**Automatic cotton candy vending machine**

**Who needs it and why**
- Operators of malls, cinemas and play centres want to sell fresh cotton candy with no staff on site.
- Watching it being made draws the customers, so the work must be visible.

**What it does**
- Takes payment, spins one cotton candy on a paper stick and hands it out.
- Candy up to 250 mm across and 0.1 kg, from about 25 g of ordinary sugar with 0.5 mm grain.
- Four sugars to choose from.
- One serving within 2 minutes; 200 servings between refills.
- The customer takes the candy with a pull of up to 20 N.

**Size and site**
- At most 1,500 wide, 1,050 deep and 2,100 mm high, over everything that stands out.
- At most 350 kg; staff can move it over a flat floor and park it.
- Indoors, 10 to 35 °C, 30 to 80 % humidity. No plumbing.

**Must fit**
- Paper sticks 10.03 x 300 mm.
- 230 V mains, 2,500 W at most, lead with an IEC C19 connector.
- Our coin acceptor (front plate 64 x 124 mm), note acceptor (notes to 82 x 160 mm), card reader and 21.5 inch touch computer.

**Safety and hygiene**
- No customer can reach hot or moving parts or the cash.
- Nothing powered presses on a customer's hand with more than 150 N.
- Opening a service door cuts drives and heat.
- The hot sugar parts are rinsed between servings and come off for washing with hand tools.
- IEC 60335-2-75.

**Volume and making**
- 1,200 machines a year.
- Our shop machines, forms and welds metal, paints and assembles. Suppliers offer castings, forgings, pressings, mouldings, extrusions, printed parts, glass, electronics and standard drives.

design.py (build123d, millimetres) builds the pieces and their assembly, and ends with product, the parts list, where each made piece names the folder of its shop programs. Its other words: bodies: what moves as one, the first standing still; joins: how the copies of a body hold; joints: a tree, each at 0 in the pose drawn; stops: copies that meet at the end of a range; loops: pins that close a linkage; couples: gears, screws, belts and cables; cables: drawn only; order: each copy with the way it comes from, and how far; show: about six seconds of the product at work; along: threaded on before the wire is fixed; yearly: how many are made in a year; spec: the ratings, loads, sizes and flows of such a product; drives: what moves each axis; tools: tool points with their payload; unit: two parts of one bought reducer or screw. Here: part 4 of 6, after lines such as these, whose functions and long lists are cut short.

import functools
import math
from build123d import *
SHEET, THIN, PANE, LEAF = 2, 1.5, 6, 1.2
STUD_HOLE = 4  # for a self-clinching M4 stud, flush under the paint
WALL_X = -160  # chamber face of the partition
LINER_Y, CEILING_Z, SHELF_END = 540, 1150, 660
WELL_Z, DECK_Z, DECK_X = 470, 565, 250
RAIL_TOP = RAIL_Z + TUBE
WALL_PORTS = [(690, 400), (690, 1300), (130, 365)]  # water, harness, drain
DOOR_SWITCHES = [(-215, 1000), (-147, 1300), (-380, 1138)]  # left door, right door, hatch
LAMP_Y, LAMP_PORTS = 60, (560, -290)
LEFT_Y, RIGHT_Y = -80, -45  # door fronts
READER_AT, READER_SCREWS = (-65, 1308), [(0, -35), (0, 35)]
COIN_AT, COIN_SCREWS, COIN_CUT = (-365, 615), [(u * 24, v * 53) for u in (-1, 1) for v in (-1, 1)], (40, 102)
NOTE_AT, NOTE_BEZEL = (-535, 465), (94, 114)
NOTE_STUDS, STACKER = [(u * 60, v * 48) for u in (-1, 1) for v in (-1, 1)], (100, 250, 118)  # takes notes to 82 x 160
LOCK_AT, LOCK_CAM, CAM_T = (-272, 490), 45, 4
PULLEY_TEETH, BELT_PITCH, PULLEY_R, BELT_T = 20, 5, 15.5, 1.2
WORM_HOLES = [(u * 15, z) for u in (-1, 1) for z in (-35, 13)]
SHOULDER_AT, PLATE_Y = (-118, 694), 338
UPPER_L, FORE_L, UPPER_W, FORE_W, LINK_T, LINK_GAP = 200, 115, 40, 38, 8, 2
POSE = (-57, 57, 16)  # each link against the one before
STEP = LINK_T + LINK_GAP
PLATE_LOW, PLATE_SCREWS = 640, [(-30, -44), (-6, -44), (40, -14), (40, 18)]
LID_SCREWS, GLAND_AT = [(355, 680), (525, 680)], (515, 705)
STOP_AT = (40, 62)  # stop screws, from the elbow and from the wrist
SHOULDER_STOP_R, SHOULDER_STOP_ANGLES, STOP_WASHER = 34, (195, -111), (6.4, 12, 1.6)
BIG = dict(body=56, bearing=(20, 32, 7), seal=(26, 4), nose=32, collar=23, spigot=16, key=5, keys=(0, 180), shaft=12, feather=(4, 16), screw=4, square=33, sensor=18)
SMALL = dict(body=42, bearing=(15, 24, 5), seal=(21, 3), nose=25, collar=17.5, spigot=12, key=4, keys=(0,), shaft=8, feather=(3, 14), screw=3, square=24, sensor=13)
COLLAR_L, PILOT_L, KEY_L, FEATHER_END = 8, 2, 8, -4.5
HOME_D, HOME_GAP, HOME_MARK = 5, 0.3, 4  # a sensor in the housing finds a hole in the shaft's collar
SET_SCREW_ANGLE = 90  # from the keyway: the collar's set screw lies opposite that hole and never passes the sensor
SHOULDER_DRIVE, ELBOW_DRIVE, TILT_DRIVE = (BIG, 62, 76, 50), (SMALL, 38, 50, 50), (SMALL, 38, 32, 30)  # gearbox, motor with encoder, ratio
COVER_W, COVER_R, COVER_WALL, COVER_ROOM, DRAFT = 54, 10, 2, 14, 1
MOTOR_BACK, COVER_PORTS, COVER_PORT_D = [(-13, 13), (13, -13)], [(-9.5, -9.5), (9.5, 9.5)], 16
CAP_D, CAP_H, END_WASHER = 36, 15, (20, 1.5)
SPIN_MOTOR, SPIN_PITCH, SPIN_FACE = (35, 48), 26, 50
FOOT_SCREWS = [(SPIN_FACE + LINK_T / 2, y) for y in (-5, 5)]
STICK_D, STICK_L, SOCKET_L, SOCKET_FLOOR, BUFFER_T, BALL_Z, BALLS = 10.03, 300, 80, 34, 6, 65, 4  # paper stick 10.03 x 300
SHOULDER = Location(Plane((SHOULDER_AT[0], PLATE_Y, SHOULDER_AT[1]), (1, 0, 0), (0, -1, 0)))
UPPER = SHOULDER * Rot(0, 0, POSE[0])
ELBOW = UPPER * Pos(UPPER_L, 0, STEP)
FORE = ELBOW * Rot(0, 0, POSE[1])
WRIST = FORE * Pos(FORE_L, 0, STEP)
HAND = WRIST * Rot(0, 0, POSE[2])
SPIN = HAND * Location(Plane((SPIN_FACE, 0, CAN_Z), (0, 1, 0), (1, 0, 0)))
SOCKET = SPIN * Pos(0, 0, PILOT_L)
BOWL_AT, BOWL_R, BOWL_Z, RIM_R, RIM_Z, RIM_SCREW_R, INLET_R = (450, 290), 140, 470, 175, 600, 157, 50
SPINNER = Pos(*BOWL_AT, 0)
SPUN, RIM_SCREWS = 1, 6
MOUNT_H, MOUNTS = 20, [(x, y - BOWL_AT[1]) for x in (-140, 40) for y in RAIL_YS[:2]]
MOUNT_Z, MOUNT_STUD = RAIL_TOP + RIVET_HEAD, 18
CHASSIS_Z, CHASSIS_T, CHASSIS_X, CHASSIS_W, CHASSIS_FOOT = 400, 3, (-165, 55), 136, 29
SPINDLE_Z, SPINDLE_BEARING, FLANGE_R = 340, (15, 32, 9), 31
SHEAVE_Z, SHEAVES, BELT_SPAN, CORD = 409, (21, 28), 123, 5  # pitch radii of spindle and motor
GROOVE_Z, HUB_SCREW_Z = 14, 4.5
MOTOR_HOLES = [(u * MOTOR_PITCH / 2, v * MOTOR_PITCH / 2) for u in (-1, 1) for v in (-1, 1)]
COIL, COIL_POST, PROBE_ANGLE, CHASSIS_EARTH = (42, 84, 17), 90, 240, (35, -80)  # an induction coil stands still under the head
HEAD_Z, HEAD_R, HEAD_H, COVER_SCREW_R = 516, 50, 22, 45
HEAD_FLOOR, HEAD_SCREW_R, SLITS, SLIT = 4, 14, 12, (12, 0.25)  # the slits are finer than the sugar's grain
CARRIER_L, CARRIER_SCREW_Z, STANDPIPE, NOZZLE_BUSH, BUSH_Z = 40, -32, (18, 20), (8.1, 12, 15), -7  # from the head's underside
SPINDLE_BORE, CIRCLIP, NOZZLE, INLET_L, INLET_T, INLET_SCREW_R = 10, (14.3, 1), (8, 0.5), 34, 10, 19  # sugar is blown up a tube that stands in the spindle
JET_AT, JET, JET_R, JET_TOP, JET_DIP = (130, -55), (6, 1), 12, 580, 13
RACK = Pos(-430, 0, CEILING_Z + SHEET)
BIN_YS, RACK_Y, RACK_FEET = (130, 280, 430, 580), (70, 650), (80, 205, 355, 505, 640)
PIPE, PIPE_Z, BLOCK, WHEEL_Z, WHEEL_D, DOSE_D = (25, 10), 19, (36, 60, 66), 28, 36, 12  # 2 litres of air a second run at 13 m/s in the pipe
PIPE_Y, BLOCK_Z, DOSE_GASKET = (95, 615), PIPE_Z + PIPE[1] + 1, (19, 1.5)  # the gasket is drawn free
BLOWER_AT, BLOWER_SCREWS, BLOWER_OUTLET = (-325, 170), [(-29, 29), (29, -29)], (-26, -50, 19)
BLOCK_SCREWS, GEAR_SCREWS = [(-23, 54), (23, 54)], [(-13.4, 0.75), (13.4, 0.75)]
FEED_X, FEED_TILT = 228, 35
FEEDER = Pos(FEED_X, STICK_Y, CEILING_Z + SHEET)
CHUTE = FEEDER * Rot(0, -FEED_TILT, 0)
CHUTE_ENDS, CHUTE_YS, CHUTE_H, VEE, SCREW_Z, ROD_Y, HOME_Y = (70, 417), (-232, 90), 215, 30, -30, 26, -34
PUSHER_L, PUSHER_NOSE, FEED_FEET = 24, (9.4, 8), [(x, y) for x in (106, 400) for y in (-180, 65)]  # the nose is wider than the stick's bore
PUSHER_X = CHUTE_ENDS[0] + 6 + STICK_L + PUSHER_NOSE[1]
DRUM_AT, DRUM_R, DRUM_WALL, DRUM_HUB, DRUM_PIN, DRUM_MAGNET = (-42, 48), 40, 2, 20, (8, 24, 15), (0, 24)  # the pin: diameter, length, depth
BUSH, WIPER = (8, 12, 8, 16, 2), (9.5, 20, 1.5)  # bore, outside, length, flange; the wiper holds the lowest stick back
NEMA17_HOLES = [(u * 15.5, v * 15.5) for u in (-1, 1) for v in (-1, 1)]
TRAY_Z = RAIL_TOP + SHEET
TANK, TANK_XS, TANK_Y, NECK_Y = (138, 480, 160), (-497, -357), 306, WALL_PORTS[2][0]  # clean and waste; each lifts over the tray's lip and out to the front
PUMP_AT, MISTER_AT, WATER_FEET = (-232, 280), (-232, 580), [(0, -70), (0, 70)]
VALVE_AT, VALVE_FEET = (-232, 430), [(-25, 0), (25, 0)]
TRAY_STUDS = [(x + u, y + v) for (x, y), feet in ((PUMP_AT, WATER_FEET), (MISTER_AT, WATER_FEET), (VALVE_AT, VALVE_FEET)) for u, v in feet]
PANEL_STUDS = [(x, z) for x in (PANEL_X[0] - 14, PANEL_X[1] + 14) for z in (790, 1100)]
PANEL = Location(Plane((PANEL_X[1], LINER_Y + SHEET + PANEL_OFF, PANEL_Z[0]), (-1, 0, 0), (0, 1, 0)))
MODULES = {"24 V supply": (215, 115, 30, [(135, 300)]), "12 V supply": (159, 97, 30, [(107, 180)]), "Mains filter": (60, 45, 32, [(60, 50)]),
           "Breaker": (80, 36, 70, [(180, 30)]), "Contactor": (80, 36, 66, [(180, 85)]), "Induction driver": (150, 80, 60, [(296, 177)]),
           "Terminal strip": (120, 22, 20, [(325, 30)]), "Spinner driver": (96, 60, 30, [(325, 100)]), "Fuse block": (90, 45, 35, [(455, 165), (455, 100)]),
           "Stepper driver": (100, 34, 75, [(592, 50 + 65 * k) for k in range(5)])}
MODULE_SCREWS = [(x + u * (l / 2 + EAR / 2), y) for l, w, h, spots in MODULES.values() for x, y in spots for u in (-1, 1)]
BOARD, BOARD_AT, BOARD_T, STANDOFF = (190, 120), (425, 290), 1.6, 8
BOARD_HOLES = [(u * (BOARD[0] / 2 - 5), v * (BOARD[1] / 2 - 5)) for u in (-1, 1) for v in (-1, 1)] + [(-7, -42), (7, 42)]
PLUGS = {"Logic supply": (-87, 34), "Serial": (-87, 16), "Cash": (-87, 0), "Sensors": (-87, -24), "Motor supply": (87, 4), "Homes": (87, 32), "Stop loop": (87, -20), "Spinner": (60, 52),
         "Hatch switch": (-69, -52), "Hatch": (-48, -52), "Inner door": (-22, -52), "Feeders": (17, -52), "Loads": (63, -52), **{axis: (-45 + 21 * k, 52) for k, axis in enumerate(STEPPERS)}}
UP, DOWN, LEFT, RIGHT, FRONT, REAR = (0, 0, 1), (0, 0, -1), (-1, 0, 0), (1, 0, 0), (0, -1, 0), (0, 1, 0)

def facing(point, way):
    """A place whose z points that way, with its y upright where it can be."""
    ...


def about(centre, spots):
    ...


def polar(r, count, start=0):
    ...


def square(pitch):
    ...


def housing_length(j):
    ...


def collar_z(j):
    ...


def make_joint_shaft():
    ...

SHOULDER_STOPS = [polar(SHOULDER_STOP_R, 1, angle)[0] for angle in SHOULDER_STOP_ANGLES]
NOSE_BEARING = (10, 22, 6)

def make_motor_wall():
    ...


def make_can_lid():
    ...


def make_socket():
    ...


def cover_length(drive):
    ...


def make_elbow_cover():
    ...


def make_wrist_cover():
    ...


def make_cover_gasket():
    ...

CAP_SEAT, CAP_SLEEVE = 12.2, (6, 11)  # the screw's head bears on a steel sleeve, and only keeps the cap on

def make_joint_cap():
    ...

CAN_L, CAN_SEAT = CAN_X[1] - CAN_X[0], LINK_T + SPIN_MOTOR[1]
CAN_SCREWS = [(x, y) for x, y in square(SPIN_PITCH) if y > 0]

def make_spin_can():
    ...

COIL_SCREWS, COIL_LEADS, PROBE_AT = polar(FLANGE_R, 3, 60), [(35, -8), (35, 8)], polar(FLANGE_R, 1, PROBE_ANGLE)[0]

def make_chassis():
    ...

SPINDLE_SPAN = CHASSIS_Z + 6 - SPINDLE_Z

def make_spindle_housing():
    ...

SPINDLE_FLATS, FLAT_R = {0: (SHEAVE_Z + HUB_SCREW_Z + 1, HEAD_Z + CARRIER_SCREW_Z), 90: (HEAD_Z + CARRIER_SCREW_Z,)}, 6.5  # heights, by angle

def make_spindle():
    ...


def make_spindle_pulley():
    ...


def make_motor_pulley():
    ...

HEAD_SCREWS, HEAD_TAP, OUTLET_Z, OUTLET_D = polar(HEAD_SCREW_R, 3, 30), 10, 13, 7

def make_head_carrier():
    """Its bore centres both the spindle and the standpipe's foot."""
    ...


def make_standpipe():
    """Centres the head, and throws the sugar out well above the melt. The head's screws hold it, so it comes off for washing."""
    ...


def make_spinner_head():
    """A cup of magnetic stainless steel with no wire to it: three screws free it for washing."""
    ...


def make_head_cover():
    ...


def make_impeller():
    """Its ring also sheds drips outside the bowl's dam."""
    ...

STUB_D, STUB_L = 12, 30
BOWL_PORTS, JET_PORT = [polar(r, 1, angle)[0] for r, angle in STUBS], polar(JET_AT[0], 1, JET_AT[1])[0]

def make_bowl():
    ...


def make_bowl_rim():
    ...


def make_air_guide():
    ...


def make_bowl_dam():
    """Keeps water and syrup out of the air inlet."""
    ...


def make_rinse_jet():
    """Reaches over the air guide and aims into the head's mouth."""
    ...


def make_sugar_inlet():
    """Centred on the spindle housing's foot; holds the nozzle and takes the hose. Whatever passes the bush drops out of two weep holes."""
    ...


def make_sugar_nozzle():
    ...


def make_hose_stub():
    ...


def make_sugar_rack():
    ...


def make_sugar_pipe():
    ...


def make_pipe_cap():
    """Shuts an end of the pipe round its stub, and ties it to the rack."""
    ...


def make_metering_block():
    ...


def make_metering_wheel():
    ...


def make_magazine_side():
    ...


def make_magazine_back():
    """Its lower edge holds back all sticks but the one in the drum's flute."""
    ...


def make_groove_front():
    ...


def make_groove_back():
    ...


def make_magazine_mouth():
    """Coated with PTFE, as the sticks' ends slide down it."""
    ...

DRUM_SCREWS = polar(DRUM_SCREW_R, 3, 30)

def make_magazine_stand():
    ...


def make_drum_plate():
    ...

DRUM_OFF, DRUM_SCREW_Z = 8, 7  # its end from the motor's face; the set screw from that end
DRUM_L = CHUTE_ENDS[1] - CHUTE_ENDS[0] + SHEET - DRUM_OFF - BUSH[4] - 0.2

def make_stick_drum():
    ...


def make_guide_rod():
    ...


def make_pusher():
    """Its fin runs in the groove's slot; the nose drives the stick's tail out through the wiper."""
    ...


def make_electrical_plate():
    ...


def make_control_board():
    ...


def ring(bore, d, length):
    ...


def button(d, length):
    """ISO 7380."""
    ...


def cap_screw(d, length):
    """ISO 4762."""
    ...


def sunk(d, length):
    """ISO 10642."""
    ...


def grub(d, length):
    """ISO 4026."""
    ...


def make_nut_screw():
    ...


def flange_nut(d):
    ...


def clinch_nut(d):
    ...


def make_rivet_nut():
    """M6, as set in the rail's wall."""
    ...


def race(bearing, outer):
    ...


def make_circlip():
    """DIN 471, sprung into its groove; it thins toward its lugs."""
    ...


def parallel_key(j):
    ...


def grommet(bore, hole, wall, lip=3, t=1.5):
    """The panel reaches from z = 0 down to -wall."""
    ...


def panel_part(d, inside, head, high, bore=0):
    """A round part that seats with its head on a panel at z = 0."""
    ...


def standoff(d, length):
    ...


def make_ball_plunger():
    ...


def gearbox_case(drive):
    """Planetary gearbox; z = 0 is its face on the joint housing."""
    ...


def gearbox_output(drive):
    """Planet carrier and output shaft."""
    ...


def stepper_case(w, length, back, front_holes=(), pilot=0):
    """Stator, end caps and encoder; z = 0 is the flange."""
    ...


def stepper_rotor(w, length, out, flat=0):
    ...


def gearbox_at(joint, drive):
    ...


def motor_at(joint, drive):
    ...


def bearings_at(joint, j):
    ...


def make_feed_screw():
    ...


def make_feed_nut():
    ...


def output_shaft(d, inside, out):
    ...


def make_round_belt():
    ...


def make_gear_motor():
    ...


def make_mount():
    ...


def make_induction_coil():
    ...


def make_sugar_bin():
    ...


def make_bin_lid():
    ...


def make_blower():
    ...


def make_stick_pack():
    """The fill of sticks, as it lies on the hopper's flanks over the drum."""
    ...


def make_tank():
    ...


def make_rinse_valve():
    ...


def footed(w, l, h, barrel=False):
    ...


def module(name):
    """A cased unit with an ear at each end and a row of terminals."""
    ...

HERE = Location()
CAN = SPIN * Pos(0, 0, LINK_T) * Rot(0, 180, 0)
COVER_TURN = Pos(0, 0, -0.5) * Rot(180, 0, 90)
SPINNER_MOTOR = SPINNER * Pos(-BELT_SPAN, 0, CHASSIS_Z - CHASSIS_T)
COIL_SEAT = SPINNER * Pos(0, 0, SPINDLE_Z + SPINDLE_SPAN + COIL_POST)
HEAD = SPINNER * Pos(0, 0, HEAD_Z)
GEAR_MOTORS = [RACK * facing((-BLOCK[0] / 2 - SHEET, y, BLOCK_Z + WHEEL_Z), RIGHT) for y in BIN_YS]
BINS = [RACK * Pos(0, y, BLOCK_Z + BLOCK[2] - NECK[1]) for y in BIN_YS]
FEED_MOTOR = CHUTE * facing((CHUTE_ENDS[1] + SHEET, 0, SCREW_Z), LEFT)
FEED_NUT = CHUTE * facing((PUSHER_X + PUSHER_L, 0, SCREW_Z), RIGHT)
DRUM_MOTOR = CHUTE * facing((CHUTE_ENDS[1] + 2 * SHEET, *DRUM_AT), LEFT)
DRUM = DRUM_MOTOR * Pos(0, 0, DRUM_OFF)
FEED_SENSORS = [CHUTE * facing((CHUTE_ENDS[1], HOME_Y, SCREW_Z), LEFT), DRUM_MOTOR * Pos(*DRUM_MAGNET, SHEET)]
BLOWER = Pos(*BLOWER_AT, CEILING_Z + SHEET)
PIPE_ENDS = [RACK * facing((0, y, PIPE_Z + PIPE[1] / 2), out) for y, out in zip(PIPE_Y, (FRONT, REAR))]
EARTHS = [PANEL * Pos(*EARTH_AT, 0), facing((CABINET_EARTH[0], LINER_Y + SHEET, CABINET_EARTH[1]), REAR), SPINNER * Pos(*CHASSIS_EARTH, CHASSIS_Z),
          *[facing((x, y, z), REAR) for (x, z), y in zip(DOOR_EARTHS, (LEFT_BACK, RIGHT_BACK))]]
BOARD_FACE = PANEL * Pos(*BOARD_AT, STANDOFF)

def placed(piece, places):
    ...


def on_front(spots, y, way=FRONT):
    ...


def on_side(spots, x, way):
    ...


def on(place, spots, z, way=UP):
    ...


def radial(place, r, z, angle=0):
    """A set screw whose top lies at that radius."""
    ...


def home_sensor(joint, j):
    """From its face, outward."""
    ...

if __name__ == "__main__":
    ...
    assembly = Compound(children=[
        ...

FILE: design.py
        *placed(make_joint_shaft(), [FORE, HAND]),  # Joint shaft
        *placed(sunk(4, 12), on(SHOULDER, PLATE_SCREWS, LINK_T)),  # Shoulder plate screw, thread lock
        *placed(sunk(4, 40), on(SHOULDER, square(BIG["square"]), LINK_T)),  # Shoulder screw, thread lock
        *placed(sunk(3, 35), [place for joint in (ELBOW, WRIST) for place in on(joint, square(SMALL["square"]), LINK_T)]),  # Joint screw, thread lock
        gearbox_at(SHOULDER, SHOULDER_DRIVE) * gearbox_case(SHOULDER_DRIVE),  # Shoulder gearbox-1
        gearbox_at(UPPER, SHOULDER_DRIVE) * gearbox_output(SHOULDER_DRIVE),  # Shoulder output-1
        motor_at(SHOULDER, SHOULDER_DRIVE) * stepper_case(57, SHOULDER_DRIVE[2], ()),  # Shoulder motor-1
        motor_at(SHOULDER, SHOULDER_DRIVE) * stepper_rotor(57, SHOULDER_DRIVE[2], SHOULDER_DRIVE[1] - 17),  # Shoulder rotor-1
        gearbox_at(ELBOW, ELBOW_DRIVE) * gearbox_case(ELBOW_DRIVE),  # Elbow gearbox-1
        gearbox_at(FORE, ELBOW_DRIVE) * gearbox_output(ELBOW_DRIVE),  # Elbow output-1
        motor_at(ELBOW, ELBOW_DRIVE) * stepper_case(42, ELBOW_DRIVE[2], MOTOR_BACK),  # Elbow motor-1
        motor_at(ELBOW, ELBOW_DRIVE) * stepper_rotor(42, ELBOW_DRIVE[2], ELBOW_DRIVE[1] - 17),  # Elbow rotor-1
        gearbox_at(WRIST, TILT_DRIVE) * gearbox_case(TILT_DRIVE),  # Tilt gearbox-1
        gearbox_at(HAND, TILT_DRIVE) * gearbox_output(TILT_DRIVE),  # Tilt output-1
        motor_at(WRIST, TILT_DRIVE) * stepper_case(42, TILT_DRIVE[2], MOTOR_BACK),  # Tilt motor-1
        motor_at(WRIST, TILT_DRIVE) * stepper_rotor(42, TILT_DRIVE[2], TILT_DRIVE[1] - 17),  # Tilt rotor-1
        *placed(race(BIG["bearing"], True), bearings_at(SHOULDER, BIG)),  # Shoulder outer ring
        *placed(race(BIG["bearing"], False), bearings_at(SHOULDER, BIG)),  # Shoulder inner ring
        *placed(race(SMALL["bearing"], True), [*bearings_at(ELBOW, SMALL), *bearings_at(WRIST, SMALL)]),  # Joint outer ring
        *placed(race(SMALL["bearing"], False), [*bearings_at(ELBOW, SMALL), *bearings_at(WRIST, SMALL)]),  # Joint inner ring
        SHOULDER * Pos(0, 0, 3) * ring(BIG["bearing"][0], *BIG["seal"]),  # Shoulder seal-1
        *placed(ring(SMALL["bearing"][0], *SMALL["seal"]), [joint * Pos(0, 0, 4) for joint in (ELBOW, WRIST)]),  # Joint seal
        radial(UPPER, BIG["shaft"] / 2 + 5, collar_z(BIG), SET_SCREW_ANGLE) * grub(4, 5),  # Shoulder set screw, thread lock-1
        *placed(grub(4, 4), [radial(joint, SMALL["shaft"] / 2 + 4, collar_z(SMALL), SET_SCREW_ANGLE) for joint in (FORE, HAND)]),  # Joint set screw, thread lock
        home_sensor(SHOULDER, BIG) * ring(0, HOME_D, BIG["sensor"]),  # Shoulder home sensor, thread lock-1
        *placed(ring(0, HOME_D, SMALL["sensor"]), [home_sensor(joint, SMALL) for joint in (ELBOW, WRIST)]),  # Joint home sensor, thread lock
        *placed(parallel_key(BIG), [UPPER * Rot(0, 0, angle) for angle in BIG["keys"]]),  # Shoulder key
        *placed(parallel_key(SMALL), [FORE, HAND]),  # Joint key
        *placed(ring(4.3, *END_WASHER), [joint * Pos(0, 0, STEP + LINK_T) for joint in (UPPER, FORE, HAND)]),  # End washer
        *placed(make_joint_cap(), [joint * Pos(0, 0, STEP + LINK_T + 0.3) for joint in (UPPER, FORE)]),  # Joint cap
        *placed(ring(4.3, *CAP_SLEEVE), [joint * Pos(0, 0, STEP + LINK_T + END_WASHER[1]) for joint in (UPPER, FORE)]),  # Cap sleeve
        *placed(button(4, 20), [joint * Pos(0, 0, STEP + LINK_T + 0.3 + CAP_SEAT) for joint in (UPPER, FORE)]),  # Cap screw, nylon patch
        HAND * Pos(0, 0, STEP + LINK_T + END_WASHER[1]) * button(4, 10),  # Wrist end screw, thread lock-1
        *placed(ring(*STOP_WASHER), on(SHOULDER, SHOULDER_STOPS, LINK_T)),  # Stop washer
        *placed(cap_screw(6, 8), on(SHOULDER, SHOULDER_STOPS, LINK_T + STOP_WASHER[2])),  # Shoulder stop screw, thread lock
        *placed(cap_screw(4, 8), [joint * Pos(-at, 0, LINK_T) for joint, at in zip((ELBOW, WRIST), STOP_AT)]),  # Stop screw, thread lock
        ELBOW * COVER_TURN * make_elbow_cover(),  # Elbow cover-1
        WRIST * COVER_TURN * make_wrist_cover(),  # Wrist cover-1
        *placed(make_cover_gasket(), [joint * Pos(0, 0, -4) for joint in (ELBOW, WRIST)]),  # Cover gasket
        *placed(button(3, 20), [place for joint, drive in ((ELBOW, ELBOW_DRIVE), (WRIST, TILT_DRIVE)) for place in on(joint * COVER_TURN, MOTOR_BACK, cover_length(drive))]),  # Cover screw, nylon patch
        *placed(grommet(12, COVER_PORT_D, COVER_WALL, 2.5, 2), [*on(ELBOW * COVER_TURN, COVER_PORTS, cover_length(ELBOW_DRIVE)), *on(WRIST * COVER_TURN, COVER_PORTS[:1], cover_length(TILT_DRIVE))]),  # Conduit grommet
        WRIST * COVER_TURN * Pos(*COVER_PORTS[1], cover_length(TILT_DRIVE)) * grommet(6.5, COVER_PORT_D, COVER_WALL, 2.5, 2),  # Lead grommet-1
        SPIN * make_motor_wall(),  # Motor wall-1
        *placed(sunk(3, 16), on(HAND, FOOT_SCREWS, STEP, DOWN)),  # Foot screw, thread lock
        SPIN * stepper_case(*SPIN_MOTOR, CAN_SCREWS, square(SPIN_PITCH), NOSE_BEARING[1]),  # Spin motor-1
        SPIN * stepper_rotor(*SPIN_MOTOR, 24, 12),  # Spin rotor-1
        SOCKET * race(NOSE_BEARING, True),  # Nose outer ring-1
        SOCKET * race(NOSE_BEARING, False),  # Nose inner ring-1
        SPIN * Pos(0, 0, LINK_T) * make_can_lid(),  # Can lid-1
        *placed(button(3, 16), on(SPIN, square(SPIN_PITCH), LINK_T + 3)),  # Can lid screw, thread lock
        CAN * make_spin_can(),  # Spin can-1
        *placed(cap_screw(3, 8), on(CAN, CAN_SCREWS, CAN_SEAT + COVER_WALL)),  # Can screw, nylon patch
        SOCKET * make_socket(),  # Socket-1
        radial(SOCKET, 10, 17) * grub(4, 8),  # Socket set screw, thread lock-1
        *placed(make_ball_plunger(), [radial(SOCKET, 14.3, BALL_Z, 360 * k / BALLS) for k in range(BALLS)]),  # Ball plunger
        SOCKET * Pos(0, 0, SOCKET_FLOOR) * ring(0, 10, BUFFER_T),  # Socket buffer-1
        *placed(make_rivet_nut(), on(SPINNER, MOUNTS, RAIL_TOP)),  # Rail nut
        *placed(make_mount(), on(SPINNER, MOUNTS, MOUNT_Z)),  # Spinner mount
        SPINNER * make_chassis(),  # Chassis-1
        *placed(flange_nut(6), on(SPINNER, MOUNTS, MOUNT_Z + MOUNT_H + CHASSIS_T)),  # Mount nut
        SPINNER * Pos(0, 0, SPINDLE_Z) * make_spindle_housing(),  # Spindle housing-1
        *placed(cap_screw(4, 16), on(SPINNER, COIL_SCREWS, CHASSIS_Z - CHASSIS_T, DOWN)),  # Spindle housing screw, thread lock
        *placed(race(SPINDLE_BEARING, True), [SPINNER * Pos(0, 0, SPINDLE_Z + z) for z in (0, SPINDLE_SPAN - SPINDLE_BEARING[2])]),  # Spindle outer ring
        SPINNER_MOTOR * stepper_case(57, 90, (), MOTOR_HOLES, 38.1),  # Spinner motor-1
        SPINNER_MOTOR * stepper_rotor(57, 90, 31, 20),  # Spinner rotor-1
        *placed(button(4, 8), on(SPINNER_MOTOR, MOTOR_HOLES, CHASSIS_T)),  # Spinner motor screw, thread lock
        SPINNER * Pos(-BELT_SPAN, 0, SHEAVE_Z) * make_motor_pulley(),  # Motor pulley-1

        radial(SPINNER * Pos(-BELT_SPAN, 0, SHEAVE_Z), 13, HUB_SCREW_Z) * grub(4, 10),  # Motor pulley screw, thread lock-1
        SPINNER * Pos(0, 0, SHEAVE_Z + GROOVE_Z) * make_round_belt(),  # Round belt-1
        *placed(standoff(4, COIL_POST), on(COIL_SEAT, COIL_SCREWS, 0, DOWN)),  # Coil post
        COIL_SEAT * make_induction_coil(),  # Induction coil-1
        COIL_SEAT * facing((*PROBE_AT, 0), DOWN) * panel_part(8, 8, 11, 12),  # Head thermometer-1
        SPINNER * Pos(0, 0, BOWL_Z) * make_bowl(),  # Bowl-1
        SPINNER * Pos(0, 0, BOWL_Z + SPUN) * make_air_guide(),  # Air guide-1
        SPINNER * Pos(0, 0, BOWL_Z + SPUN) * make_bowl_dam(),  # Bowl dam-1
        SPINNER * Pos(*JET_PORT, BOWL_Z - STUB_L / 2) * Rot(0, 0, JET_AT[1]) * make_rinse_jet(),  # Rinse jet-1
        SPINNER * Pos(0, 0, SPINDLE_Z) * make_sugar_inlet(),  # Sugar inlet-1
        SPINNER * Pos(0, 0, SPINDLE_Z - INLET_L) * make_sugar_nozzle(),  # Sugar nozzle-1
        *placed(cap_screw(3, 16), on(SPINNER, polar(INLET_SCREW_R, 3), SPINDLE_Z - INLET_T, DOWN)),  # Sugar inlet screw, thread lock
        *placed(make_hose_stub(), [*on(SPINNER, BOWL_PORTS[:1], BOWL_Z - STUB_L / 2), *on(SPINNER, BOWL_PORTS[1:], BOWL_Z + SPUN - STUB_L), *PIPE_ENDS]),  # Hose stub
        SPINNER * Pos(0, 0, RIM_Z) * Rot(180, 0, 0) * make_bowl_rim(),  # Bowl rim-1
        *placed(ring(4.3, 10, RIM_Z - DECK_Z - 2 * SPUN), on(SPINNER, polar(RIM_SCREW_R, RIM_SCREWS), DECK_Z)),  # Rim spacer
        *placed(button(4, 40), on(SPINNER, polar(RIM_SCREW_R, RIM_SCREWS), RIM_Z)),  # Rim screw
        SPINNER * Pos(0, 0, SPINDLE_Z) * make_spindle(),  # Spindle-1
        *placed(race(SPINDLE_BEARING, False), [SPINNER * Pos(0, 0, SPINDLE_Z + z) for z in (0, SPINDLE_SPAN - SPINDLE_BEARING[2])]),  # Spindle inner ring
        SPINNER * Pos(0, 0, SPINDLE_Z - CIRCLIP[1]) * make_circlip(),  # Spindle circlip-1
        SPINNER * Pos(0, 0, SHEAVE_Z) * make_spindle_pulley(),  # Spindle pulley-1
        *placed(grub(4, 8), [radial(SPINNER, FLAT_R + 8, SHEAVE_Z + HUB_SCREW_Z), *[radial(HEAD, FLAT_R + 8, CARRIER_SCREW_Z, angle) for angle in SPINDLE_FLATS]]),  # Spindle set screw, thread lock
        HEAD * make_head_carrier(),  # Head carrier-1
        HEAD * make_standpipe(),  # Standpipe-1
        HEAD * Pos(0, 0, BUSH_Z) * ring(*NOZZLE_BUSH),  # Nozzle bush-1
        HEAD * make_spinner_head(),  # Spinner head-1
        HEAD * make_impeller(),  # Impeller-1
        *placed(ring(4.3, 7.6, 1.8), on(HEAD, HEAD_SCREWS, HEAD_FLOOR)),  # Head lock washer
        *placed(cap_screw(4, 16), on(HEAD, HEAD_SCREWS, HEAD_FLOOR + 1.8)),  # Head screw
        HEAD * Pos(0, 0, HEAD_H) * make_head_cover(),  # Head cover-1
        *placed(button(3, 10), on(HEAD, polar(COVER_SCREW_R, 3, 60), HEAD_H + 3)),  # Head cover screw, thread lock
        RACK * make_sugar_rack(),  # Sugar rack-1
        RACK * Pos(0, 0, PIPE_Z) * make_sugar_pipe(),  # Sugar pipe-1
        *placed(make_pipe_cap(), [RACK * Pos(0, y, PIPE_Z) for y in (PIPE_Y[0], PIPE_Y[1] - THIN)]),  # Pipe cap
        *placed(ring(DOSE_D, *DOSE_GASKET), [RACK * Pos(0, y, PIPE_Z + PIPE[1]) for y in BIN_YS]),  # Dose gasket
        BLOWER * make_blower(),  # Sugar blower-1
        *placed(button(4, 8), on(BLOWER, BLOWER_SCREWS, 3)),  # Blower screw
        *placed(button(4, 8), on(RACK, [(-42, y) for y in RACK_FEET], SHEET)),  # Rack screw
        *placed(make_metering_block(), [RACK * Pos(0, y, BLOCK_Z) for y in BIN_YS]),  # Metering block
        *placed(button(4, 10), [RACK * place for y in BIN_YS for place in on_side(about((y, BLOCK_Z), BLOCK_SCREWS), -BLOCK[0] / 2 - SHEET, LEFT)]),  # Block screw
        *placed(make_gear_motor(), GEAR_MOTORS),  # Metering motor
        *placed(output_shaft(6, 9.9, 21), [place * Rot(0, 0, 90) for place in GEAR_MOTORS]),  # Metering shaft
        *placed(button(3, 5), [screw for place in GEAR_MOTORS for screw in on(place, GEAR_SCREWS, SHEET)]),  # Metering motor screw, thread lock
        *placed(make_metering_wheel(), [place * Pos(0, 0, 8) for place in GEAR_MOTORS]),  # Metering wheel
        *placed(grub(4, 12), [radial(place, 14.5, 14, 90) for place in GEAR_MOTORS]),  # Wheel set screw, nylon patch
        *placed(make_sugar_bin(), BINS),  # Sugar bin
        *placed(make_bin_lid(), [place * Pos(0, 0, 300) for place in BINS]),  # Bin lid
        FEEDER * make_magazine_mouth(),  # Magazine mouth-1
        FEEDER * make_magazine_stand(),  # Magazine stand-1
        CHUTE * make_magazine_side(),  # Magazine side-1
        CHUTE * make_magazine_back(),  # Magazine back-1
        CHUTE * make_groove_front(),  # Groove front-1
        CHUTE * make_groove_back(),  # Groove back-1
        *placed(clinch_nut(4), [*on(FEEDER, FEED_FEET, SHEET), *on(DRUM_MOTOR, DRUM_SCREWS, 2 * SHEET)]),  # Magazine nut
        *placed(button(4, 8), [*on(FEEDER, FEED_FEET, -SHEET, DOWN), *on(DRUM_MOTOR, DRUM_SCREWS, 0, DOWN)]),  # Magazine screw
        DRUM_MOTOR * make_drum_plate(),  # Drum plate-1
        DRUM_MOTOR * make_gear_motor(),  # Drum motor-1
        DRUM_MOTOR * output_shaft(6, 9.9, 21),  # Drum shaft-1
        *placed(button(3, 5), on(DRUM_MOTOR, GEAR_SCREWS, SHEET)),  # Drum motor screw, thread lock
        DRUM * make_stick_drum(),  # Stick drum-1
        radial(DRUM, 10.5, DRUM_SCREW_Z) * grub(4, 8),  # Drum set screw, thread lock-1
        DRUM * Pos(0, 0, DRUM_L - DRUM_PIN[2]) * ring(0, *DRUM_PIN[:2]),  # Drum pin-1
        *placed(panel_part(12, 32, 16, 4), FEED_SENSORS),  # Feed home sensor
        CHUTE * facing((CHUTE_ENDS[0] + SHEET, ROD_Y, SCREW_Z), RIGHT) * make_guide_rod(),  # Guide rod-1
        *placed(button(4, 8), [CHUTE * facing((x, ROD_Y, SCREW_Z), out) for x, out in ((CHUTE_ENDS[0], LEFT), (CHUTE_ENDS[1] + SHEET, RIGHT))]),  # Guide rod screw, thread lock
        CHUTE * facing((CHUTE_ENDS[0], 0, 0), LEFT) * ring(*WIPER),  # Stick wiper-1
        FEED_MOTOR * stepper_case(42, 58, (), NEMA17_HOLES, 22),  # Feed motor-1
        FEED_MOTOR * make_feed_screw(),  # Feed screw-1
        FEED_NUT * make_feed_nut(),  # Feed nut-1
        *placed(button(3, 6), on(FEED_MOTOR, NEMA17_HOLES, SHEET)),  # Feed motor screw, thread lock
        *placed(panel_part(BUSH[1] + 0.05, BUSH[2] - BUSH[4], *BUSH[3:], BUSH[0] + 0.05), [CHUTE * place for place in on_side([(0, SCREW_Z), DRUM_AT], CHUTE_ENDS[0] + SHEET, RIGHT)]),  # Feed bush
        CHUTE * Pos(PUSHER_X, 0, 0) * make_pusher(),  # Pusher-1
        *placed(make_nut_screw(), on(FEED_NUT, [(0, -8), (0, 8)], 3.5)),  # Feed nut screw
        CHUTE * Pos(CHUTE_ENDS[0] + SHEET, 0, 0) * make_stick_pack(),  # Stick pack-1
        *placed(make_tank(), [Pos(x, TANK_Y, TRAY_Z) for x in TANK_XS]),  # Tank
        Pos(*VALVE_AT, TRAY_Z) * make_rinse_valve(),  # Rinse valve-1
        Pos(*PUMP_AT, TRAY_Z) * footed(60, 110, 60, True),  # Water pump-1
        Pos(*MISTER_AT, TRAY_Z) * footed(100, 110, 140),  # Humidifier-1
        *placed(ring(0, STUD_HOLE, 12), on(HERE, TRAY_STUDS, RAIL_TOP)),  # Tray stud
        *placed(flange_nut(4), on(HERE, TRAY_STUDS, TRAY_Z + 3)),  # Tray nut
        PANEL * make_electrical_plate(),  # Electrical plate-1
        *placed(ring(0, STUD_HOLE, 12), on_front(PANEL_STUDS, LINER_Y, REAR)),  # Plate stud
        *placed(flange_nut(4), on_front(PANEL_STUDS, LINER_Y + 2 * SHEET, REAR)),  # Plate nut
        *placed(ring(0, STUD_HOLE, 12), [place * Pos(0, 0, -t) for place, t in zip(EARTHS, (SHEET, SHEET, CHASSIS_T))]),  # Earth stud
        EARTHS[3] * Pos(0, 0, -SHEET) * ring(0, STUD_HOLE, 12),  # Left earth stud-1
        EARTHS[4] * Pos(0, 0, -SHEET) * ring(0, STUD_HOLE, 12),  # Right earth stud-1
        *placed(flange_nut(4), [place * Pos(0, 0, 1) for place in EARTHS]),  # Earth nut
        *placed(ring(4.3, 11, 1), EARTHS),  # Earth tag
        *placed(module("24 V supply"), on(PANEL, MODULES["24 V supply"][3], 0)),  # 24 V supply
        *placed(module("12 V supply"), on(PANEL, MODULES["12 V supply"][3], 0)),  # 12 V supply
        *placed(module("Mains filter"), on(PANEL, MODULES["Mains filter"][3], 0)),  # Mains filter
        *placed(module("Breaker"), on(PANEL, MODULES["Breaker"][3], 0)),  # Breaker
        *placed(module("Contactor"), on(PANEL, MODULES["Contactor"][3], 0)),  # Contactor
        *placed(module("Induction driver"), on(PANEL, MODULES["Induction driver"][3], 0)),  # Induction driver
        *placed(module("Terminal strip"), on(PANEL, MODULES["Terminal strip"][3], 0)),  # Terminal strip
        *placed(module("Spinner driver"), on(PANEL, MODULES["Spinner driver"][3], 0)),  # Spinner driver
        *placed(module("Fuse block"), on(PANEL, MODULES["Fuse block"][3], 0)),  # Fuse block
        *placed(module("Stepper driver"), on(PANEL, MODULES["Stepper driver"][3], 0)),  # Stepper driver
        *placed(button(4, 8), on(PANEL, MODULE_SCREWS, 2)),  # Module screw
        *placed(clinch_nut(4), on(PANEL, MODULE_SCREWS, -SHEET, DOWN)),  # Module nut
        *placed(clinch_nut(3), on(PANEL, about(BOARD_AT, BOARD_HOLES), -SHEET, DOWN)),  # Standoff nut
        *placed(standoff(3, STANDOFF), on(PANEL, about(BOARD_AT, BOARD_HOLES), 0)),  # Standoff
        BOARD_FACE * make_control_board(),  # Control board-1
        *placed(button(3, 6), on(BOARD_FACE, BOARD_HOLES, BOARD_T)),  # Board screw
    ])


# ---- Product
PINK, DOOR_PINK, WHITE, TEAL, IVORY = "#f2a7b3 paint", "#e3a0a8 paint", "#dfe2da paint", "#0e8c8a paint", "#f0dcd4 plastic"
COARSE = {3: 0.5, 4: 0.7, 6: 1}


def made(folder, material, finish):
    return {"folder": folder, "material": material, "finish": finish}


def bought(name, material, finish, grams, **more):
    return {"bought": name, "material": material, "finish": finish, "grams": grams, **more}


def thread(outside, d, start, end, pitch=None):
    return {"male": outside, "d": d, "pitch": pitch or COARSE[d], "from": start, "to": end}


def male(d, pitch, z0, z1):
    return [thread(True, d, (0, 0, z0), (0, 0, z1), pitch)]


def tapped(spots, d, z0, z1, pitch=None):
    return [thread(False, d, (x, y, z0), (x, y, z1), pitch) for x, y in spots]


def each(name, last, first=1):
    return [f"{name}-{k}" for k in range(first, last + 1)]


def joined(these, those, how):
    pairs = zip(these, those) if len(these) == len(those) else [(a, b) for a in these for b in those]
    return [[a, b, how] for a, b in pairs]


def put(copies, way=None, travel=None, **more):
    return {"put": copies, **({"from": way, "travel": travel} if way else {}), **more}


def at(place, *point):
    return [round(c, 3) for c in (place * Pos(*point or (0, 0, 0))).position]


def way(place, direction):
    return [round(c, 6) for c in (place * Pos(*direction)).position - place.position]


def hinge(name, carrier, moves, place, limits=None, **more):
    return {"name": name, "type": "hinge", "on": carrier, "moves": moves, "at": at(place), "axis": way(place, UP), **({"range": limits} if limits else {}), **more}


def slide(name, carrier, place, direction, limits):
    return {"name": name, "type": "slide", "on": carrier, "moves": name, "at": at(place), "axis": direction, "range": limits}


def drive(joint, by, rated, peak, speed):
    return {"joint": joint, "by": by, "rated": rated, "peak": peak, "speed": speed}


def lead(d, *points, finish="black rubber", body="frame"):
    """A cable. A point lies on the body named last before it, and may carry a direction; long runs are tied straight."""
    through = []
    for p in points:
        if isinstance(p, str):
            body = p
            continue
        if through and through[-1][0] == body:
            last = Vector(through[-1][1])
            ties = int((Vector(p[:3]) - last).length / TIE_PITCH)
            through += [[body, [round(c, 1) for c in last + (Vector(p[:3]) - last) * (k / ties)]] for k in range(1, ties)]
        through.append([body, list(p[:3]), *p[3:]])
    return {"d": d, "finish": finish, "through": through}


def terminal(name, k=0, along=0):
    length, width, height, spots = MODULES[name]
    return at(PANEL, spots[k][0] + along, spots[k][1] - width / 2 + 5, height - 4)


def plug(name):
    return at(BOARD_FACE, *PLUGS[name], BOARD_T + 6)


def lifted(p):
    """Out to the harness, which runs clear of the tallest unit."""
    return (p[0], HARNESS_Y, p[2])


def jumper(d, a, b, finish="black rubber"):
    return lead(d, a, lifted(a), lifted(b), b, finish=finish)


def feeder(d, start, *points, finish="black rubber"):
    return lead(d, start, lifted(start), *points, finish=finish)


def port(joint, unit, k, out):
    return at(joint * COVER_TURN, *COVER_PORTS[k], cover_length(unit) + out)


def home_lead(body, joint, unit, k):
    """From the sensor along a corner of the cover to the conduit."""
    z, back = collar_z(SMALL), -housing_length(SMALL) - unit[1] - unit[2]
    return lead(2, body, at(home_sensor(joint, SMALL), 0, 0, SMALL["sensor"]), at(joint, -9, -22.5, z), at(joint, -18, -20.5, z - 4),
                *[at(joint, -20, -20, along) for along in (z - 12, z - 30, back + 15, back - 1)], port(joint, unit, k, -6))


def cover_leads(body, joint, unit, k):
    """Inside a cover the conduit's cores part: to its motor, and on through the other port."""
    start, back = port(joint, unit, k, -5), -COVER_WALL - COVER_ROOM
    return [lead(3, body, start, port(joint, unit, k, back)), lead(3, body, start, at(joint * COVER_TURN, 0, 0, cover_length(unit) + back + 3), port(joint, unit, 1 - k, -5))]


def picking(back):
    """The arm's pose with the socket on a stick that is pushed right out, or drawn back so far along it."""
    x, y, z = at(CHUTE, PUSHER_X - FEED_RANGE[1] - PUSHER_NOSE[1] - STICK_L - BUFFER_T - SOCKET_FLOOR - PILOT_L - SPIN_FACE - back, 0, 0)
    x, z = x - SHOULDER_AT[0], z - SHOULDER_AT[1]
    elbow = math.acos((x ** 2 + z ** 2 - UPPER_L ** 2 - FORE_L ** 2) / (2 * UPPER_L * FORE_L))
    shoulder = math.atan2(z, x) - math.atan2(FORE_L * math.sin(elbow), UPPER_L + FORE_L * math.cos(elbow))
    angles = math.degrees(shoulder), math.degrees(elbow), FEED_TILT - math.degrees(shoulder + elbow)
    return {name: round(angle - drawn, 2) for name, angle, drawn in zip(("shoulder", "elbow", "tilt"), angles, POSE)}


HINGE_TIES, HINGE_BOW = (640, -20, 1450, 1230), 50  # x, y, and the heights of a door harness's ties on frame and door


def down_hinge(hand, door):
    """A harness leaves the frame high up and hangs in a free bow along the hinge, so that it only twists as the door swings."""
    x, y, top, low = HINGE_TIES
    through_frame = [(hand * (x - inward), back, top + 25) for inward, back in ((10, 360), (10, 120), (45, 10))]
    return [*through_frame, (hand * x, y, top), door, (hand * (x - HINGE_BOW), y, (top + low) / 2), (hand * x, y, low)]


HARNESS_Y, RISER_Y, TIE_PITCH = 655, WALL_PORTS[0][0], 70
LOW_PORT, HIGH_PORT, DRAIN_PORT = ([(WALL_X + 40, y, z), (WALL_X, y, z), (WALL_X - 40, y, z)] for y, z in WALL_PORTS)
LOFT = [(200, RISER_Y, 1120), (200, RISER_Y - 10, 1200)]
TO_LEFT = [(-60, RISER_Y, 1120), (-80, RISER_Y, 1260), *HIGH_PORT]
TO_WATER = [(-60, RISER_Y, 700), (-80, RISER_Y, 440), *LOW_PORT]
TO_LEFT_DOOR = [*TO_LEFT, (-570, 660, 1260), (-600, 560, 1250), *down_hinge(-1, "left door"), (-600, -30, 1210)]
TO_RIGHT = [*LOFT, (560, 600, 1185), (630, 520, 1185)]
TO_RIGHT_DOOR = [*TO_RIGHT, *down_hinge(1, "right door"), (590, -20, 1200)]
TO_ARM = [(-90, HARNESS_Y, 730), (SHOULDER_AT[0], 590, SHOULDER_AT[1]), (SHOULDER_AT[0], LINER_Y, SHOULDER_AT[1])]
TO_SPINNER = [(560, HARNESS_Y, 700), (570, 600, 480)]
TO_BAY = [*TO_LEFT, (LAMP_PORTS[1], 600, 1200), (LAMP_PORTS[1], LAMP_Y, 1195), (LAMP_PORTS[1], LAMP_Y, CEILING_Z)]
TO_LEFT_SWITCH = [(-240, 600, 1200), (-198, 70, 1190), (-198, 70, 1060), (DOOR_SWITCHES[0][0], 28, DOOR_SWITCHES[0][1])]
TO_RIGHT_SWITCH = [(-100, 500, 1200), (DOOR_SWITCHES[1][0] + 20, 70, DOOR_SWITCHES[1][1]), (DOOR_SWITCHES[1][0], 28, DOOR_SWITCHES[1][1])]
TO_ACCEPTORS = [[(-635, -40, 1100), (-635, -40, 660), (COIN_AT[0] - 19, -45, COIN_AT[1])], [(-635, -40, 1100), (-635, -40, 520), (NOTE_AT[0] - STACKER[0] / 2, -40, NOTE_AT[1])]]
FLANGE_NUT = bought("serrated flange nut M4, class 8, zinc plated", "steel", "zinc steel", 1.5, threads=tapped([(0, 0)], 4, 0, 4.5))
LIFT_RATIO = 360 / (PULLEY_TEETH * BELT_PITCH)
MAGAZINE_WALLS = ["Magazine side-1", "Magazine back-1", "Groove front-1", "Groove back-1"]
FEED_RANGE = [-3.1, PUSHER_X - CHUTE_ENDS[0] - SHEET - BUSH[4]]
HOSE, DRAIN_TEE, BOWL_TEE, NECK_Z = 14, (0, NECK_Y, 375), (555, 180, 396), TRAY_Z + TANK[2] + 22
GLAND_WAYS = about(GLAND_AT, polar(2.7, 4))

product = {
    "name": "Cotton candy vending robot",
    "yearly": 1200,
    "pieces": {
        # Cabinet
        "Left shell": made("left_shell", "steel DC01", PINK),
        "Right shell": made("right_shell", "steel DC01", PINK),
        "Partition": made("partition", "steel DC01", PINK),
        "Deck": made("deck", "steel DC01", PINK),
        "Rear liner": made("rear_liner", "steel DC01", PINK),
        "Ceiling": made("ceiling", "steel DC01", PINK),
        "Sugar shelf": made("sugar_shelf", "steel DC01", PINK),
        "Bay floor": made("bay_floor", "steel DC01", PINK),
        "Bay liner": made("bay_liner", "steel DC01", PINK),
        "Front frame": made("front_frame", "steel DC01", PINK),
        "Rear frame": made("rear_frame", "steel DC01", PINK),
        "Pedestal": made("pedestal", "steel DC01", PINK),
        "Shaper bracket": made("shaper_bracket", "steel DC01", PINK),
        "Hatch tunnel": made("hatch_tunnel", "steel DC01", PINK),
        "Apron": made("apron", "steel DC01", PINK),
        "Lid ledge": made("lid_ledge", "steel DC01", PINK),
        "Narrow rear panel": made("narrow_rear_panel", "steel DC01", PINK),
        "Wide rear panel": made("wide_rear_panel", "steel DC01", PINK),
        "Arm box lid": made("arm_box_lid", "steel DC01", PINK),
        "Sign bracket": made("sign_bracket", "steel DC01", PINK),
        "Castor pad": made("castor_pad", "mild steel S235", PINK),
        "Base rail": made("base_rail", "mild steel S235", PINK),
        "Post": made("post", "mild steel S235", PINK),
        "Front sill": made("front_sill", "mild steel S235", PINK),
        "Rear sill": made("rear_sill", "mild steel S235", PINK),
        "Jamb": made("jamb", "mild steel S235", PINK),
        "Deck bar": made("deck_bar", "mild steel S235", PINK),
        "Water tray": made("water_tray", "steel DC01", PINK),
        "Deck seal": bought("self-adhesive silicone sponge strip 12 x 10", "silicone", "#e9b9c0 rubber", 30),
        "Castor fork": bought("swivel castor with brake, 75 x 30 nylon, plate 100 x 85, 120 kg", "steel", "zinc steel", 560),
        "Castor wheel": bought("swivel castor with brake, 75 x 30 nylon, plate 100 x 85, 120 kg", "PA6", "#2b2b28 plastic", 110),
        "Castor bolt, thread lock": {"bought": "ISO4017 M8x16"},
        "Roof nut": {"bought": "CLINCH M4"},
        "Deck nut": {"bought": "CLINCH M4"},
        "Shelf nut": {"bought": "CLINCH M4"},
        "Emblem nut": {"bought": "CLINCH M4"},
        "Rear panel nut": {"bought": "CLINCH M4"},
        "Panel lock nut": {"bought": "CLINCH M6"},
        "Inlet nut": {"bought": "CLINCH M3"},
        "Pedestal nut": {"bought": "CLINCH M4"},
        "Shaper nut": {"bought": "CLINCH M4"},
        "Rear panel screw": {"bought": "ISO7380 M4x8"},
        "Panel lock": bought("tubular key screw lock 18 x 16, M6 x 12", "steel", "chrome", 30, threads=male(6, 1, 0, -12)),
        "Arm box screw": {"bought": "ISO7380 M4x8"},
        "Conduit gland": bought("conduit gland M20 for 12 mm conduit", "PA6", "black plastic", 8, threads=male(20, 1.5, 0, -8)),
        "Gland nut": bought("gland lock nut M20 x 1.5", "PA6", "black plastic", 1, threads=tapped([(0, 0)], 20, 0, 3, 1.5)),
        "Wall grommet": bought("rubber grommet for a 40 mm hole, 40 x 32, 2 mm panel", "rubber", "black rubber", 7, flexible=True),
        "Lamp grommet": bought("rubber grommet for a 12 mm hole, 12 x 8, 2 mm panel", "rubber", "black rubber", 1, flexible=True),
        "Drain": bought("silicone drain grommet 14 in a 20 hole", "silicone", "grey rubber", 2),
        "Shaper": made("shaper", "acetal (POM)", "black plastic"),
        "Shaper screw": {"bought": "ISO7380 M4x12", "material": "stainless steel 304", "finish": "stainless steel"},
        "Side gasket": made("side_gasket", "rubber EPDM", "#efd9dc rubber"),
        "Side light ring": made("side_light_ring", "acrylic", "#f1dfe0 plastic"),
        "Side frame": made("side_frame", "acrylic", "#e7a9b4 plastic"),
        "Side glass": bought("tempered glass pane 484 x 519 x 4", "glass", "clear", 2500),
        "Side glazing tape": bought("foam glazing tape 11 x 1.5, self-adhesive", "foam", "white foam", 4),
        "Side window screw": {"bought": "ISO7380 M4x16"},
        "Emblem board": made("emblem_board", "acrylic", "#ab8d84 plastic"),
        "Emblem screw": {"bought": "ISO7380 M4x8", "finish": "black steel"},
        "Lit ring": bought("LED neon tube 12 V 6 W, ring 256", "PVC", "#f06fa8 plastic", 50),
        "Lit arc": bought("LED neon tube 12 V 2 W, 230 long", "PVC", "#f06fa8 plastic", 15),
        "Long lit bar": bought("LED neon tube 12 V 2 W, 210 long", "PVC", "#1c8fb5 plastic", 12),
        "Short lit bar": bought("LED neon tube 12 V 0.6 W, 70 long", "PVC", "#1c8fb5 plastic", 4),
        "Chamber lamp": bought("LED strip 12 V 8 W, sealed, 580 long", "PVC", "white plastic", 25),
        "Bay lamp": bought("LED strip 12 V 4 W, sealed, 270 long", "PVC", "white plastic", 12),
        "Stick sensor": bought("photoelectric sensor M12, 24 V, diffuse", "brass", "nickel", 20, threads=male(12, 1, 0, -32)),
        "Candy sensor": bought("photoelectric sensor M12, 24 V, diffuse", "brass", "nickel", 20, threads=male(12, 1, 0, -32)),
        "Humidity probe": bought("humidity and temperature probe M12, 5 V", "PA6", "white plastic", 15, threads=male(12, 1, 0, -32)),
        "Left door switch": bought("door interlock switch M12, 24 V 2 A, plunger 78", "PA6", "black plastic", 25, threads=male(12, 1, 0, -28)),
        "Right door switch": bought("door interlock switch M12, 24 V 2 A, plunger 43", "PA6", "black plastic", 22, threads=male(12, 1, 0, -28)),
        "Hatch switch": bought("magnetic safety switch M12, two contacts, 24 V 1 A, nose 66", "PA6", "black plastic", 24, threads=male(12, 1, 0, -28)),
        "Inner door switch": bought("magnetic safety switch 52 x 16 x 10, 24 V 1 A", "PA6", "black plastic", 15),
        "Inner switch stud": {"bought": "STUD M4x12", "finish": PINK},
        "Inner switch nut": FLANGE_NUT,
        "Sensor nut": bought("panel nut M12 x 1", "brass", "nickel", 3, threads=tapped([(0, 0)], 12, 0, 3, 1)),
        "Fan frame": bought("fan 120 x 25, 24 V 4 W", "PBT", "black plastic", 90),
        "Fan rotor": bought("fan 120 x 25, 24 V 4 W", "PBT", "black plastic", 50),
        "Exhaust filter": bought("fan filter 120: guard, washable mat and clip-on retainer", "ABS", "black plastic", 45),
        "Exhaust duct": bought("ventilation duct 100 with 90 degree bend and 120 fan flange", "PVC", "white plastic", 290),
        "Fan screw": {"bought": "ISO7380 M4x40", "material": "stainless steel 304", "finish": "stainless steel"},
        "Fan stud": {"bought": "STUD M4x35", "finish": PINK},
        "Fan nut": FLANGE_NUT,
        "Mains inlet": bought("mains inlet IEC 60320 C20, 250 V 16 A", "PA6", "black plastic", 25),
        "Inlet screw": {"bought": "ISO7380 M3x8"},
        # Sign
        "Left cloud": made("left_cloud", "acrylic", "#f3b9c9 plastic"),
        "Middle cloud": made("middle_cloud", "acrylic", "#ecdf2e plastic"),
        "Right cloud": made("right_cloud", "acrylic", "#9cc5ee plastic"),
        "Letter bar": made("letter_bar", "acrylic", "#33241f plastic"),
        "Cloud screw": {"bought": "ISO7380 M4x16"},
        "Middle cloud screw": {"bought": "ISO7380 M4x10"},
        "Sign screw": {"bought": "ISO7380 M4x8"},
        "Cloud nut": {"bought": "CLINCH M4"},
        # Doors
        "Cabinet leaf": bought("weld-on piano hinge leaf 22 x 1.2, 1190 long, flat", "steel", "#b9828c paint", 290),
        "Hinge pin": bought("headed hinge pin 3 x 1192", "stainless steel 304", "steel", 66, set=True),
        "Door leaf": bought("weld-on piano hinge leaf 22 x 1.2, 1190 long, cranked", "steel", "#5a4146 paint", 290),
        "Left door rim": made("left_door_rim", "steel DC01", DOOR_PINK),
        "Left door face": made("left_door_face", "steel DC01", DOOR_PINK),
        "Awning hood": made("awning_hood", "steel DC01", WHITE),
        "Awning back": made("awning_back", "steel DC01", WHITE),
        "Valance bar": made("valance_bar", "steel DC01", WHITE),
        "Slope bar": made("slope_bar", "steel DC01", WHITE),
        "Awning fascia": made("awning_fascia", "steel DC01", "#f3dfe2 paint"),
        "Valance screw": {"bought": "ISO7380 M3x6"},
        "Slope screw": {"bought": "ISO7380 M3x6"},
        "Awning screw": {"bought": "ISO7380 M3x6"},
        "Awning nut": {"bought": "CLINCH M3"},
        "Valance nut": {"bought": "CLINCH M3"},
        "Slope nut": {"bought": "CLINCH M3"},
        "Awning lamp": bought("LED strip 12 V 4 W, sealed, 300 long", "PVC", "#fff2cf plastic", 13),
        "Coin box rim": made("coin_box_rim", "steel DC01", WHITE),
        "Coin box back": made("coin_box_back", "steel DC01", WHITE),
        "Coin box front": made("coin_box_front", "steel DC01", WHITE),
        "Coin box face": made("coin_box_face", "acrylic", "#d98585 plastic"),
        "Coin box screw": {"bought": "ISO7380 M4x8"},
        "Coin box nut": {"bought": "CLINCH M4"},
        "Coin acceptor": bought("coin acceptor 12 V 0.35 A, pulse output and inhibit, front plate 64 x 124", "zinc", "chrome", 330),
        "Coin acceptor screw": {"bought": "ISO7380 M4x10"},
        "Note acceptor": bought("note acceptor with stacker, 12 V 1.5 A, pulse output and inhibit", "ABS", "black plastic", 1250),
        "Note acceptor stud": {"bought": "STUD M4x12", "finish": DOOR_PINK},
        "Note acceptor nut": FLANGE_NUT,
        "Cash box": made("cash_box", "steel DC01", "zinc steel"),
        "Cash box back": made("cash_box_back", "steel DC01", "zinc steel"),
        "Cash box front": made("cash_box_front", "steel DC01", "zinc steel"),
        "Cash box stud": {"bought": "STUD M4x12", "finish": DOOR_PINK},
        "Cash box sleeve": bought("spacer sleeve 4.3 x 6 x 2", "stainless steel 304", "steel", 0.2),
        "Cash box nut": FLANGE_NUT,
        "Lock body": bought("cam lock 19 with handle and long spindle, square 8", "zinc", "chrome", 130, threads=male(19, 1, 0, -20)),
        "Lock plug": bought("cam lock 19 with handle and long spindle, square 8", "zinc", "chrome", 150, threads=tapped([(0, 0)], 4, LEFT_Y - SHEET - CAM_T, LEFT_Y - SHEET - CAM_T + 10)),
        "Lock cam": made("lock_cam", "mild steel S235", "zinc steel"),
        "Crank pin, thread lock": bought("shoulder screw 6 x 10, M5, ISO 7379, 12.9", "steel", "black steel", 6, threads=male(5, 0.8, 0, -9.5)),
        "Crank spacer": bought("spacer sleeve 6.2 x 10 x 4", "PA6", "white plastic", 0.2),
        "Lock bar": made("lock_bar", "mild steel S235", "zinc steel"),
        "Bar guide": made("bar_guide", "mild steel S235", DOOR_PINK),
        "Lock washer": {"bought": "ISO7089 M4"},
        "Lock screw, thread lock": {"bought": "ISO7380 M4x8"},
        "Lock nut": bought("cam lock 19 with handle and long spindle, square 8", "steel", "zinc steel", 5, threads=tapped([(0, 0)], 19, 0, 3, 1)),
        "Right door rim": made("right_door_rim", "steel DC01", "#f1e6e2 paint"),
        "Right door face": made("right_door_face", "steel DC01", WHITE),
        "Window border": made("window_border", "acrylic", "#eceae6 plastic"),
        "Light frame": made("light_frame", "acrylic", "#e9d5d6 plastic"),
        "Window gasket": made("window_gasket", "rubber EPDM", "#efd9dc rubber"),
        "Glass clamp": made("glass_clamp", "steel DC01", WHITE),
        "Window glass": bought("tempered glass pane 702 x 883 x 4, cut to shape", "glass", "clear", 5200),
        "Window glazing tape": bought("foam glazing tape 12 x 1.5, self-adhesive", "foam", "white foam", 7),
        "Window stud": {"bought": "STUD M4x35", "finish": WHITE},
        "Window nut": {"bought": "ISO10511 M4"},
        "Window lamp": bought("LED strip 12 V 8 W, 540 long", "PVC", "white plastic", 22),
        "Screen case": bought("open-frame touch computer 21.5 inch, 12 V 36 W", "steel", "black paint", 4600),
        "Screen glass": bought("open-frame touch computer 21.5 inch, 12 V 36 W", "glass", "#7f9ce0 gloss plastic", 600),
        "Screen glazing tape": bought("foam glazing tape 12 x 1.5, self-adhesive", "foam", "white foam", 4),
        "Screen stud": {"bought": "STUD M4x12", "finish": WHITE},
        "Screen nut": FLANGE_NUT,
        "Speaker": bought("loudspeaker 92, 8 ohm 5 W", "steel", "black paint", 220),
        "Speaker stud": {"bought": "STUD M4x12", "finish": WHITE},
        "Speaker nut": FLANGE_NUT,
        "Card reader": bought("cashless card reader 12 V 0.5 A", "ABS", "black plastic", 330, threads=tapped(READER_SCREWS, 4, 0, 8)),
        "Card reader screw": {"bought": "ISO7380 M4x8"},
        # Lifts: the hatch's copies first, then the inner door's
        "Hatch": made("hatch", "acrylic", "#9c3560 plastic"),
        "Hatch edge": bought("self-adhesive silicone sponge strip 6 x 8", "silicone", "black rubber", 6),
        "Magnet": {"bought": "MAGNET 6x3"},
        "Inner door": made("inner_door", "acrylic", "#1c2414 plastic"),
        "Guide channel": made("guide_channel", "aluminium 6063-T6", "aluminium"),
        "Bumper": bought("self-adhesive rubber bumper 13.5 x 7 x 10", "rubber", "black rubber", 1),
        "Lift bracket": made("lift_bracket", "steel DC01", "zinc steel"),
        "Belt clamp": made("belt_clamp", "PA12", "grey plastic"),
        "Belt clamp screw": {"bought": "ISO7380 M3x20"},
        "Lift stud": {"bought": "STUD M4x12", "finish": DOOR_PINK},
        "Lift nut": FLANGE_NUT,
        "Lift motor": bought("worm gear motor 24 V 1.2 A, 60 rpm, 1 N m, with Hall encoder", "zinc", "zinc steel", 340, threads=tapped(WORM_HOLES, 4, 0, -6)),
        "Lift motor shaft": bought("worm gear motor 24 V 1.2 A, 60 rpm, 1 N m, with Hall encoder", "steel", "steel", 20),
        "Lift motor screw, thread lock": {"bought": "ISO7380 M4x8"},
        "Drive pulley": bought("timing pulley T5, 20 teeth, bore 8", "aluminium", "aluminium", 32, threads=[thread(False, 4, (-4, 0, 16.5), (-11, 0, 16.5))]),
        "Drive pulley screw, thread lock": {"bought": "ISO4026 M4x8"},
        "Idler": bought("idler pulley T5, 20 teeth, on bearings, with M6 axle", "aluminium", "aluminium", 26),
        "Idler axle": bought("idler pulley T5, 20 teeth, on bearings, with M6 axle", "steel", "steel", 20, threads=male(6, 1, 22, 33)),
        "Idler nut": bought("serrated flange nut M6, class 8, zinc plated", "steel", "zinc steel", 3.5, threads=tapped([(0, 0)], 6, 0, 6)),
        "Lift belt": bought("timing belt T5, 10 wide, endless, 980 long", "rubber", "black rubber", 22, flexible=True),
        # Arm
        "Shoulder plate": made("shoulder_plate", "aluminium 6061-T6", TEAL),
        "Shoulder housing": made("shoulder_housing", "aluminium 6061-T6", "aluminium"),
        "Shoulder shaft": made("shoulder_shaft", "stainless steel 303", "steel"),
        "Upper link": made("upper_link", "aluminium 6061-T6", TEAL),
        "Forearm": made("forearm", "aluminium 6061-T6", TEAL),
        "Wrist plate": made("wrist_plate", "aluminium 6061-T6", TEAL),
        "Joint housing": made("joint_housing", "aluminium 6061-T6", "aluminium"),
        "Joint shaft": made("joint_shaft", "stainless steel 303", "steel"),
        "Shoulder plate screw, thread lock": {"bought": "ISO10642 M4x12"},
        "Shoulder screw, thread lock": {"bought": "ISO10642 M4x40"},
        "Joint screw, thread lock": {"bought": "ISO10642 M3x35"},

        "Shoulder gearbox": bought("stepper NEMA 23, 24 V 2.8 A 1.2 N m, with encoder and planetary gearbox 50:1", "steel", "black steel", 620, threads=tapped(square(BIG["square"]), BIG["screw"], 0, -9)),
        "Shoulder output": bought("stepper NEMA 23, 24 V 2.8 A 1.2 N m, with encoder and planetary gearbox 50:1", "steel", "steel", 260),
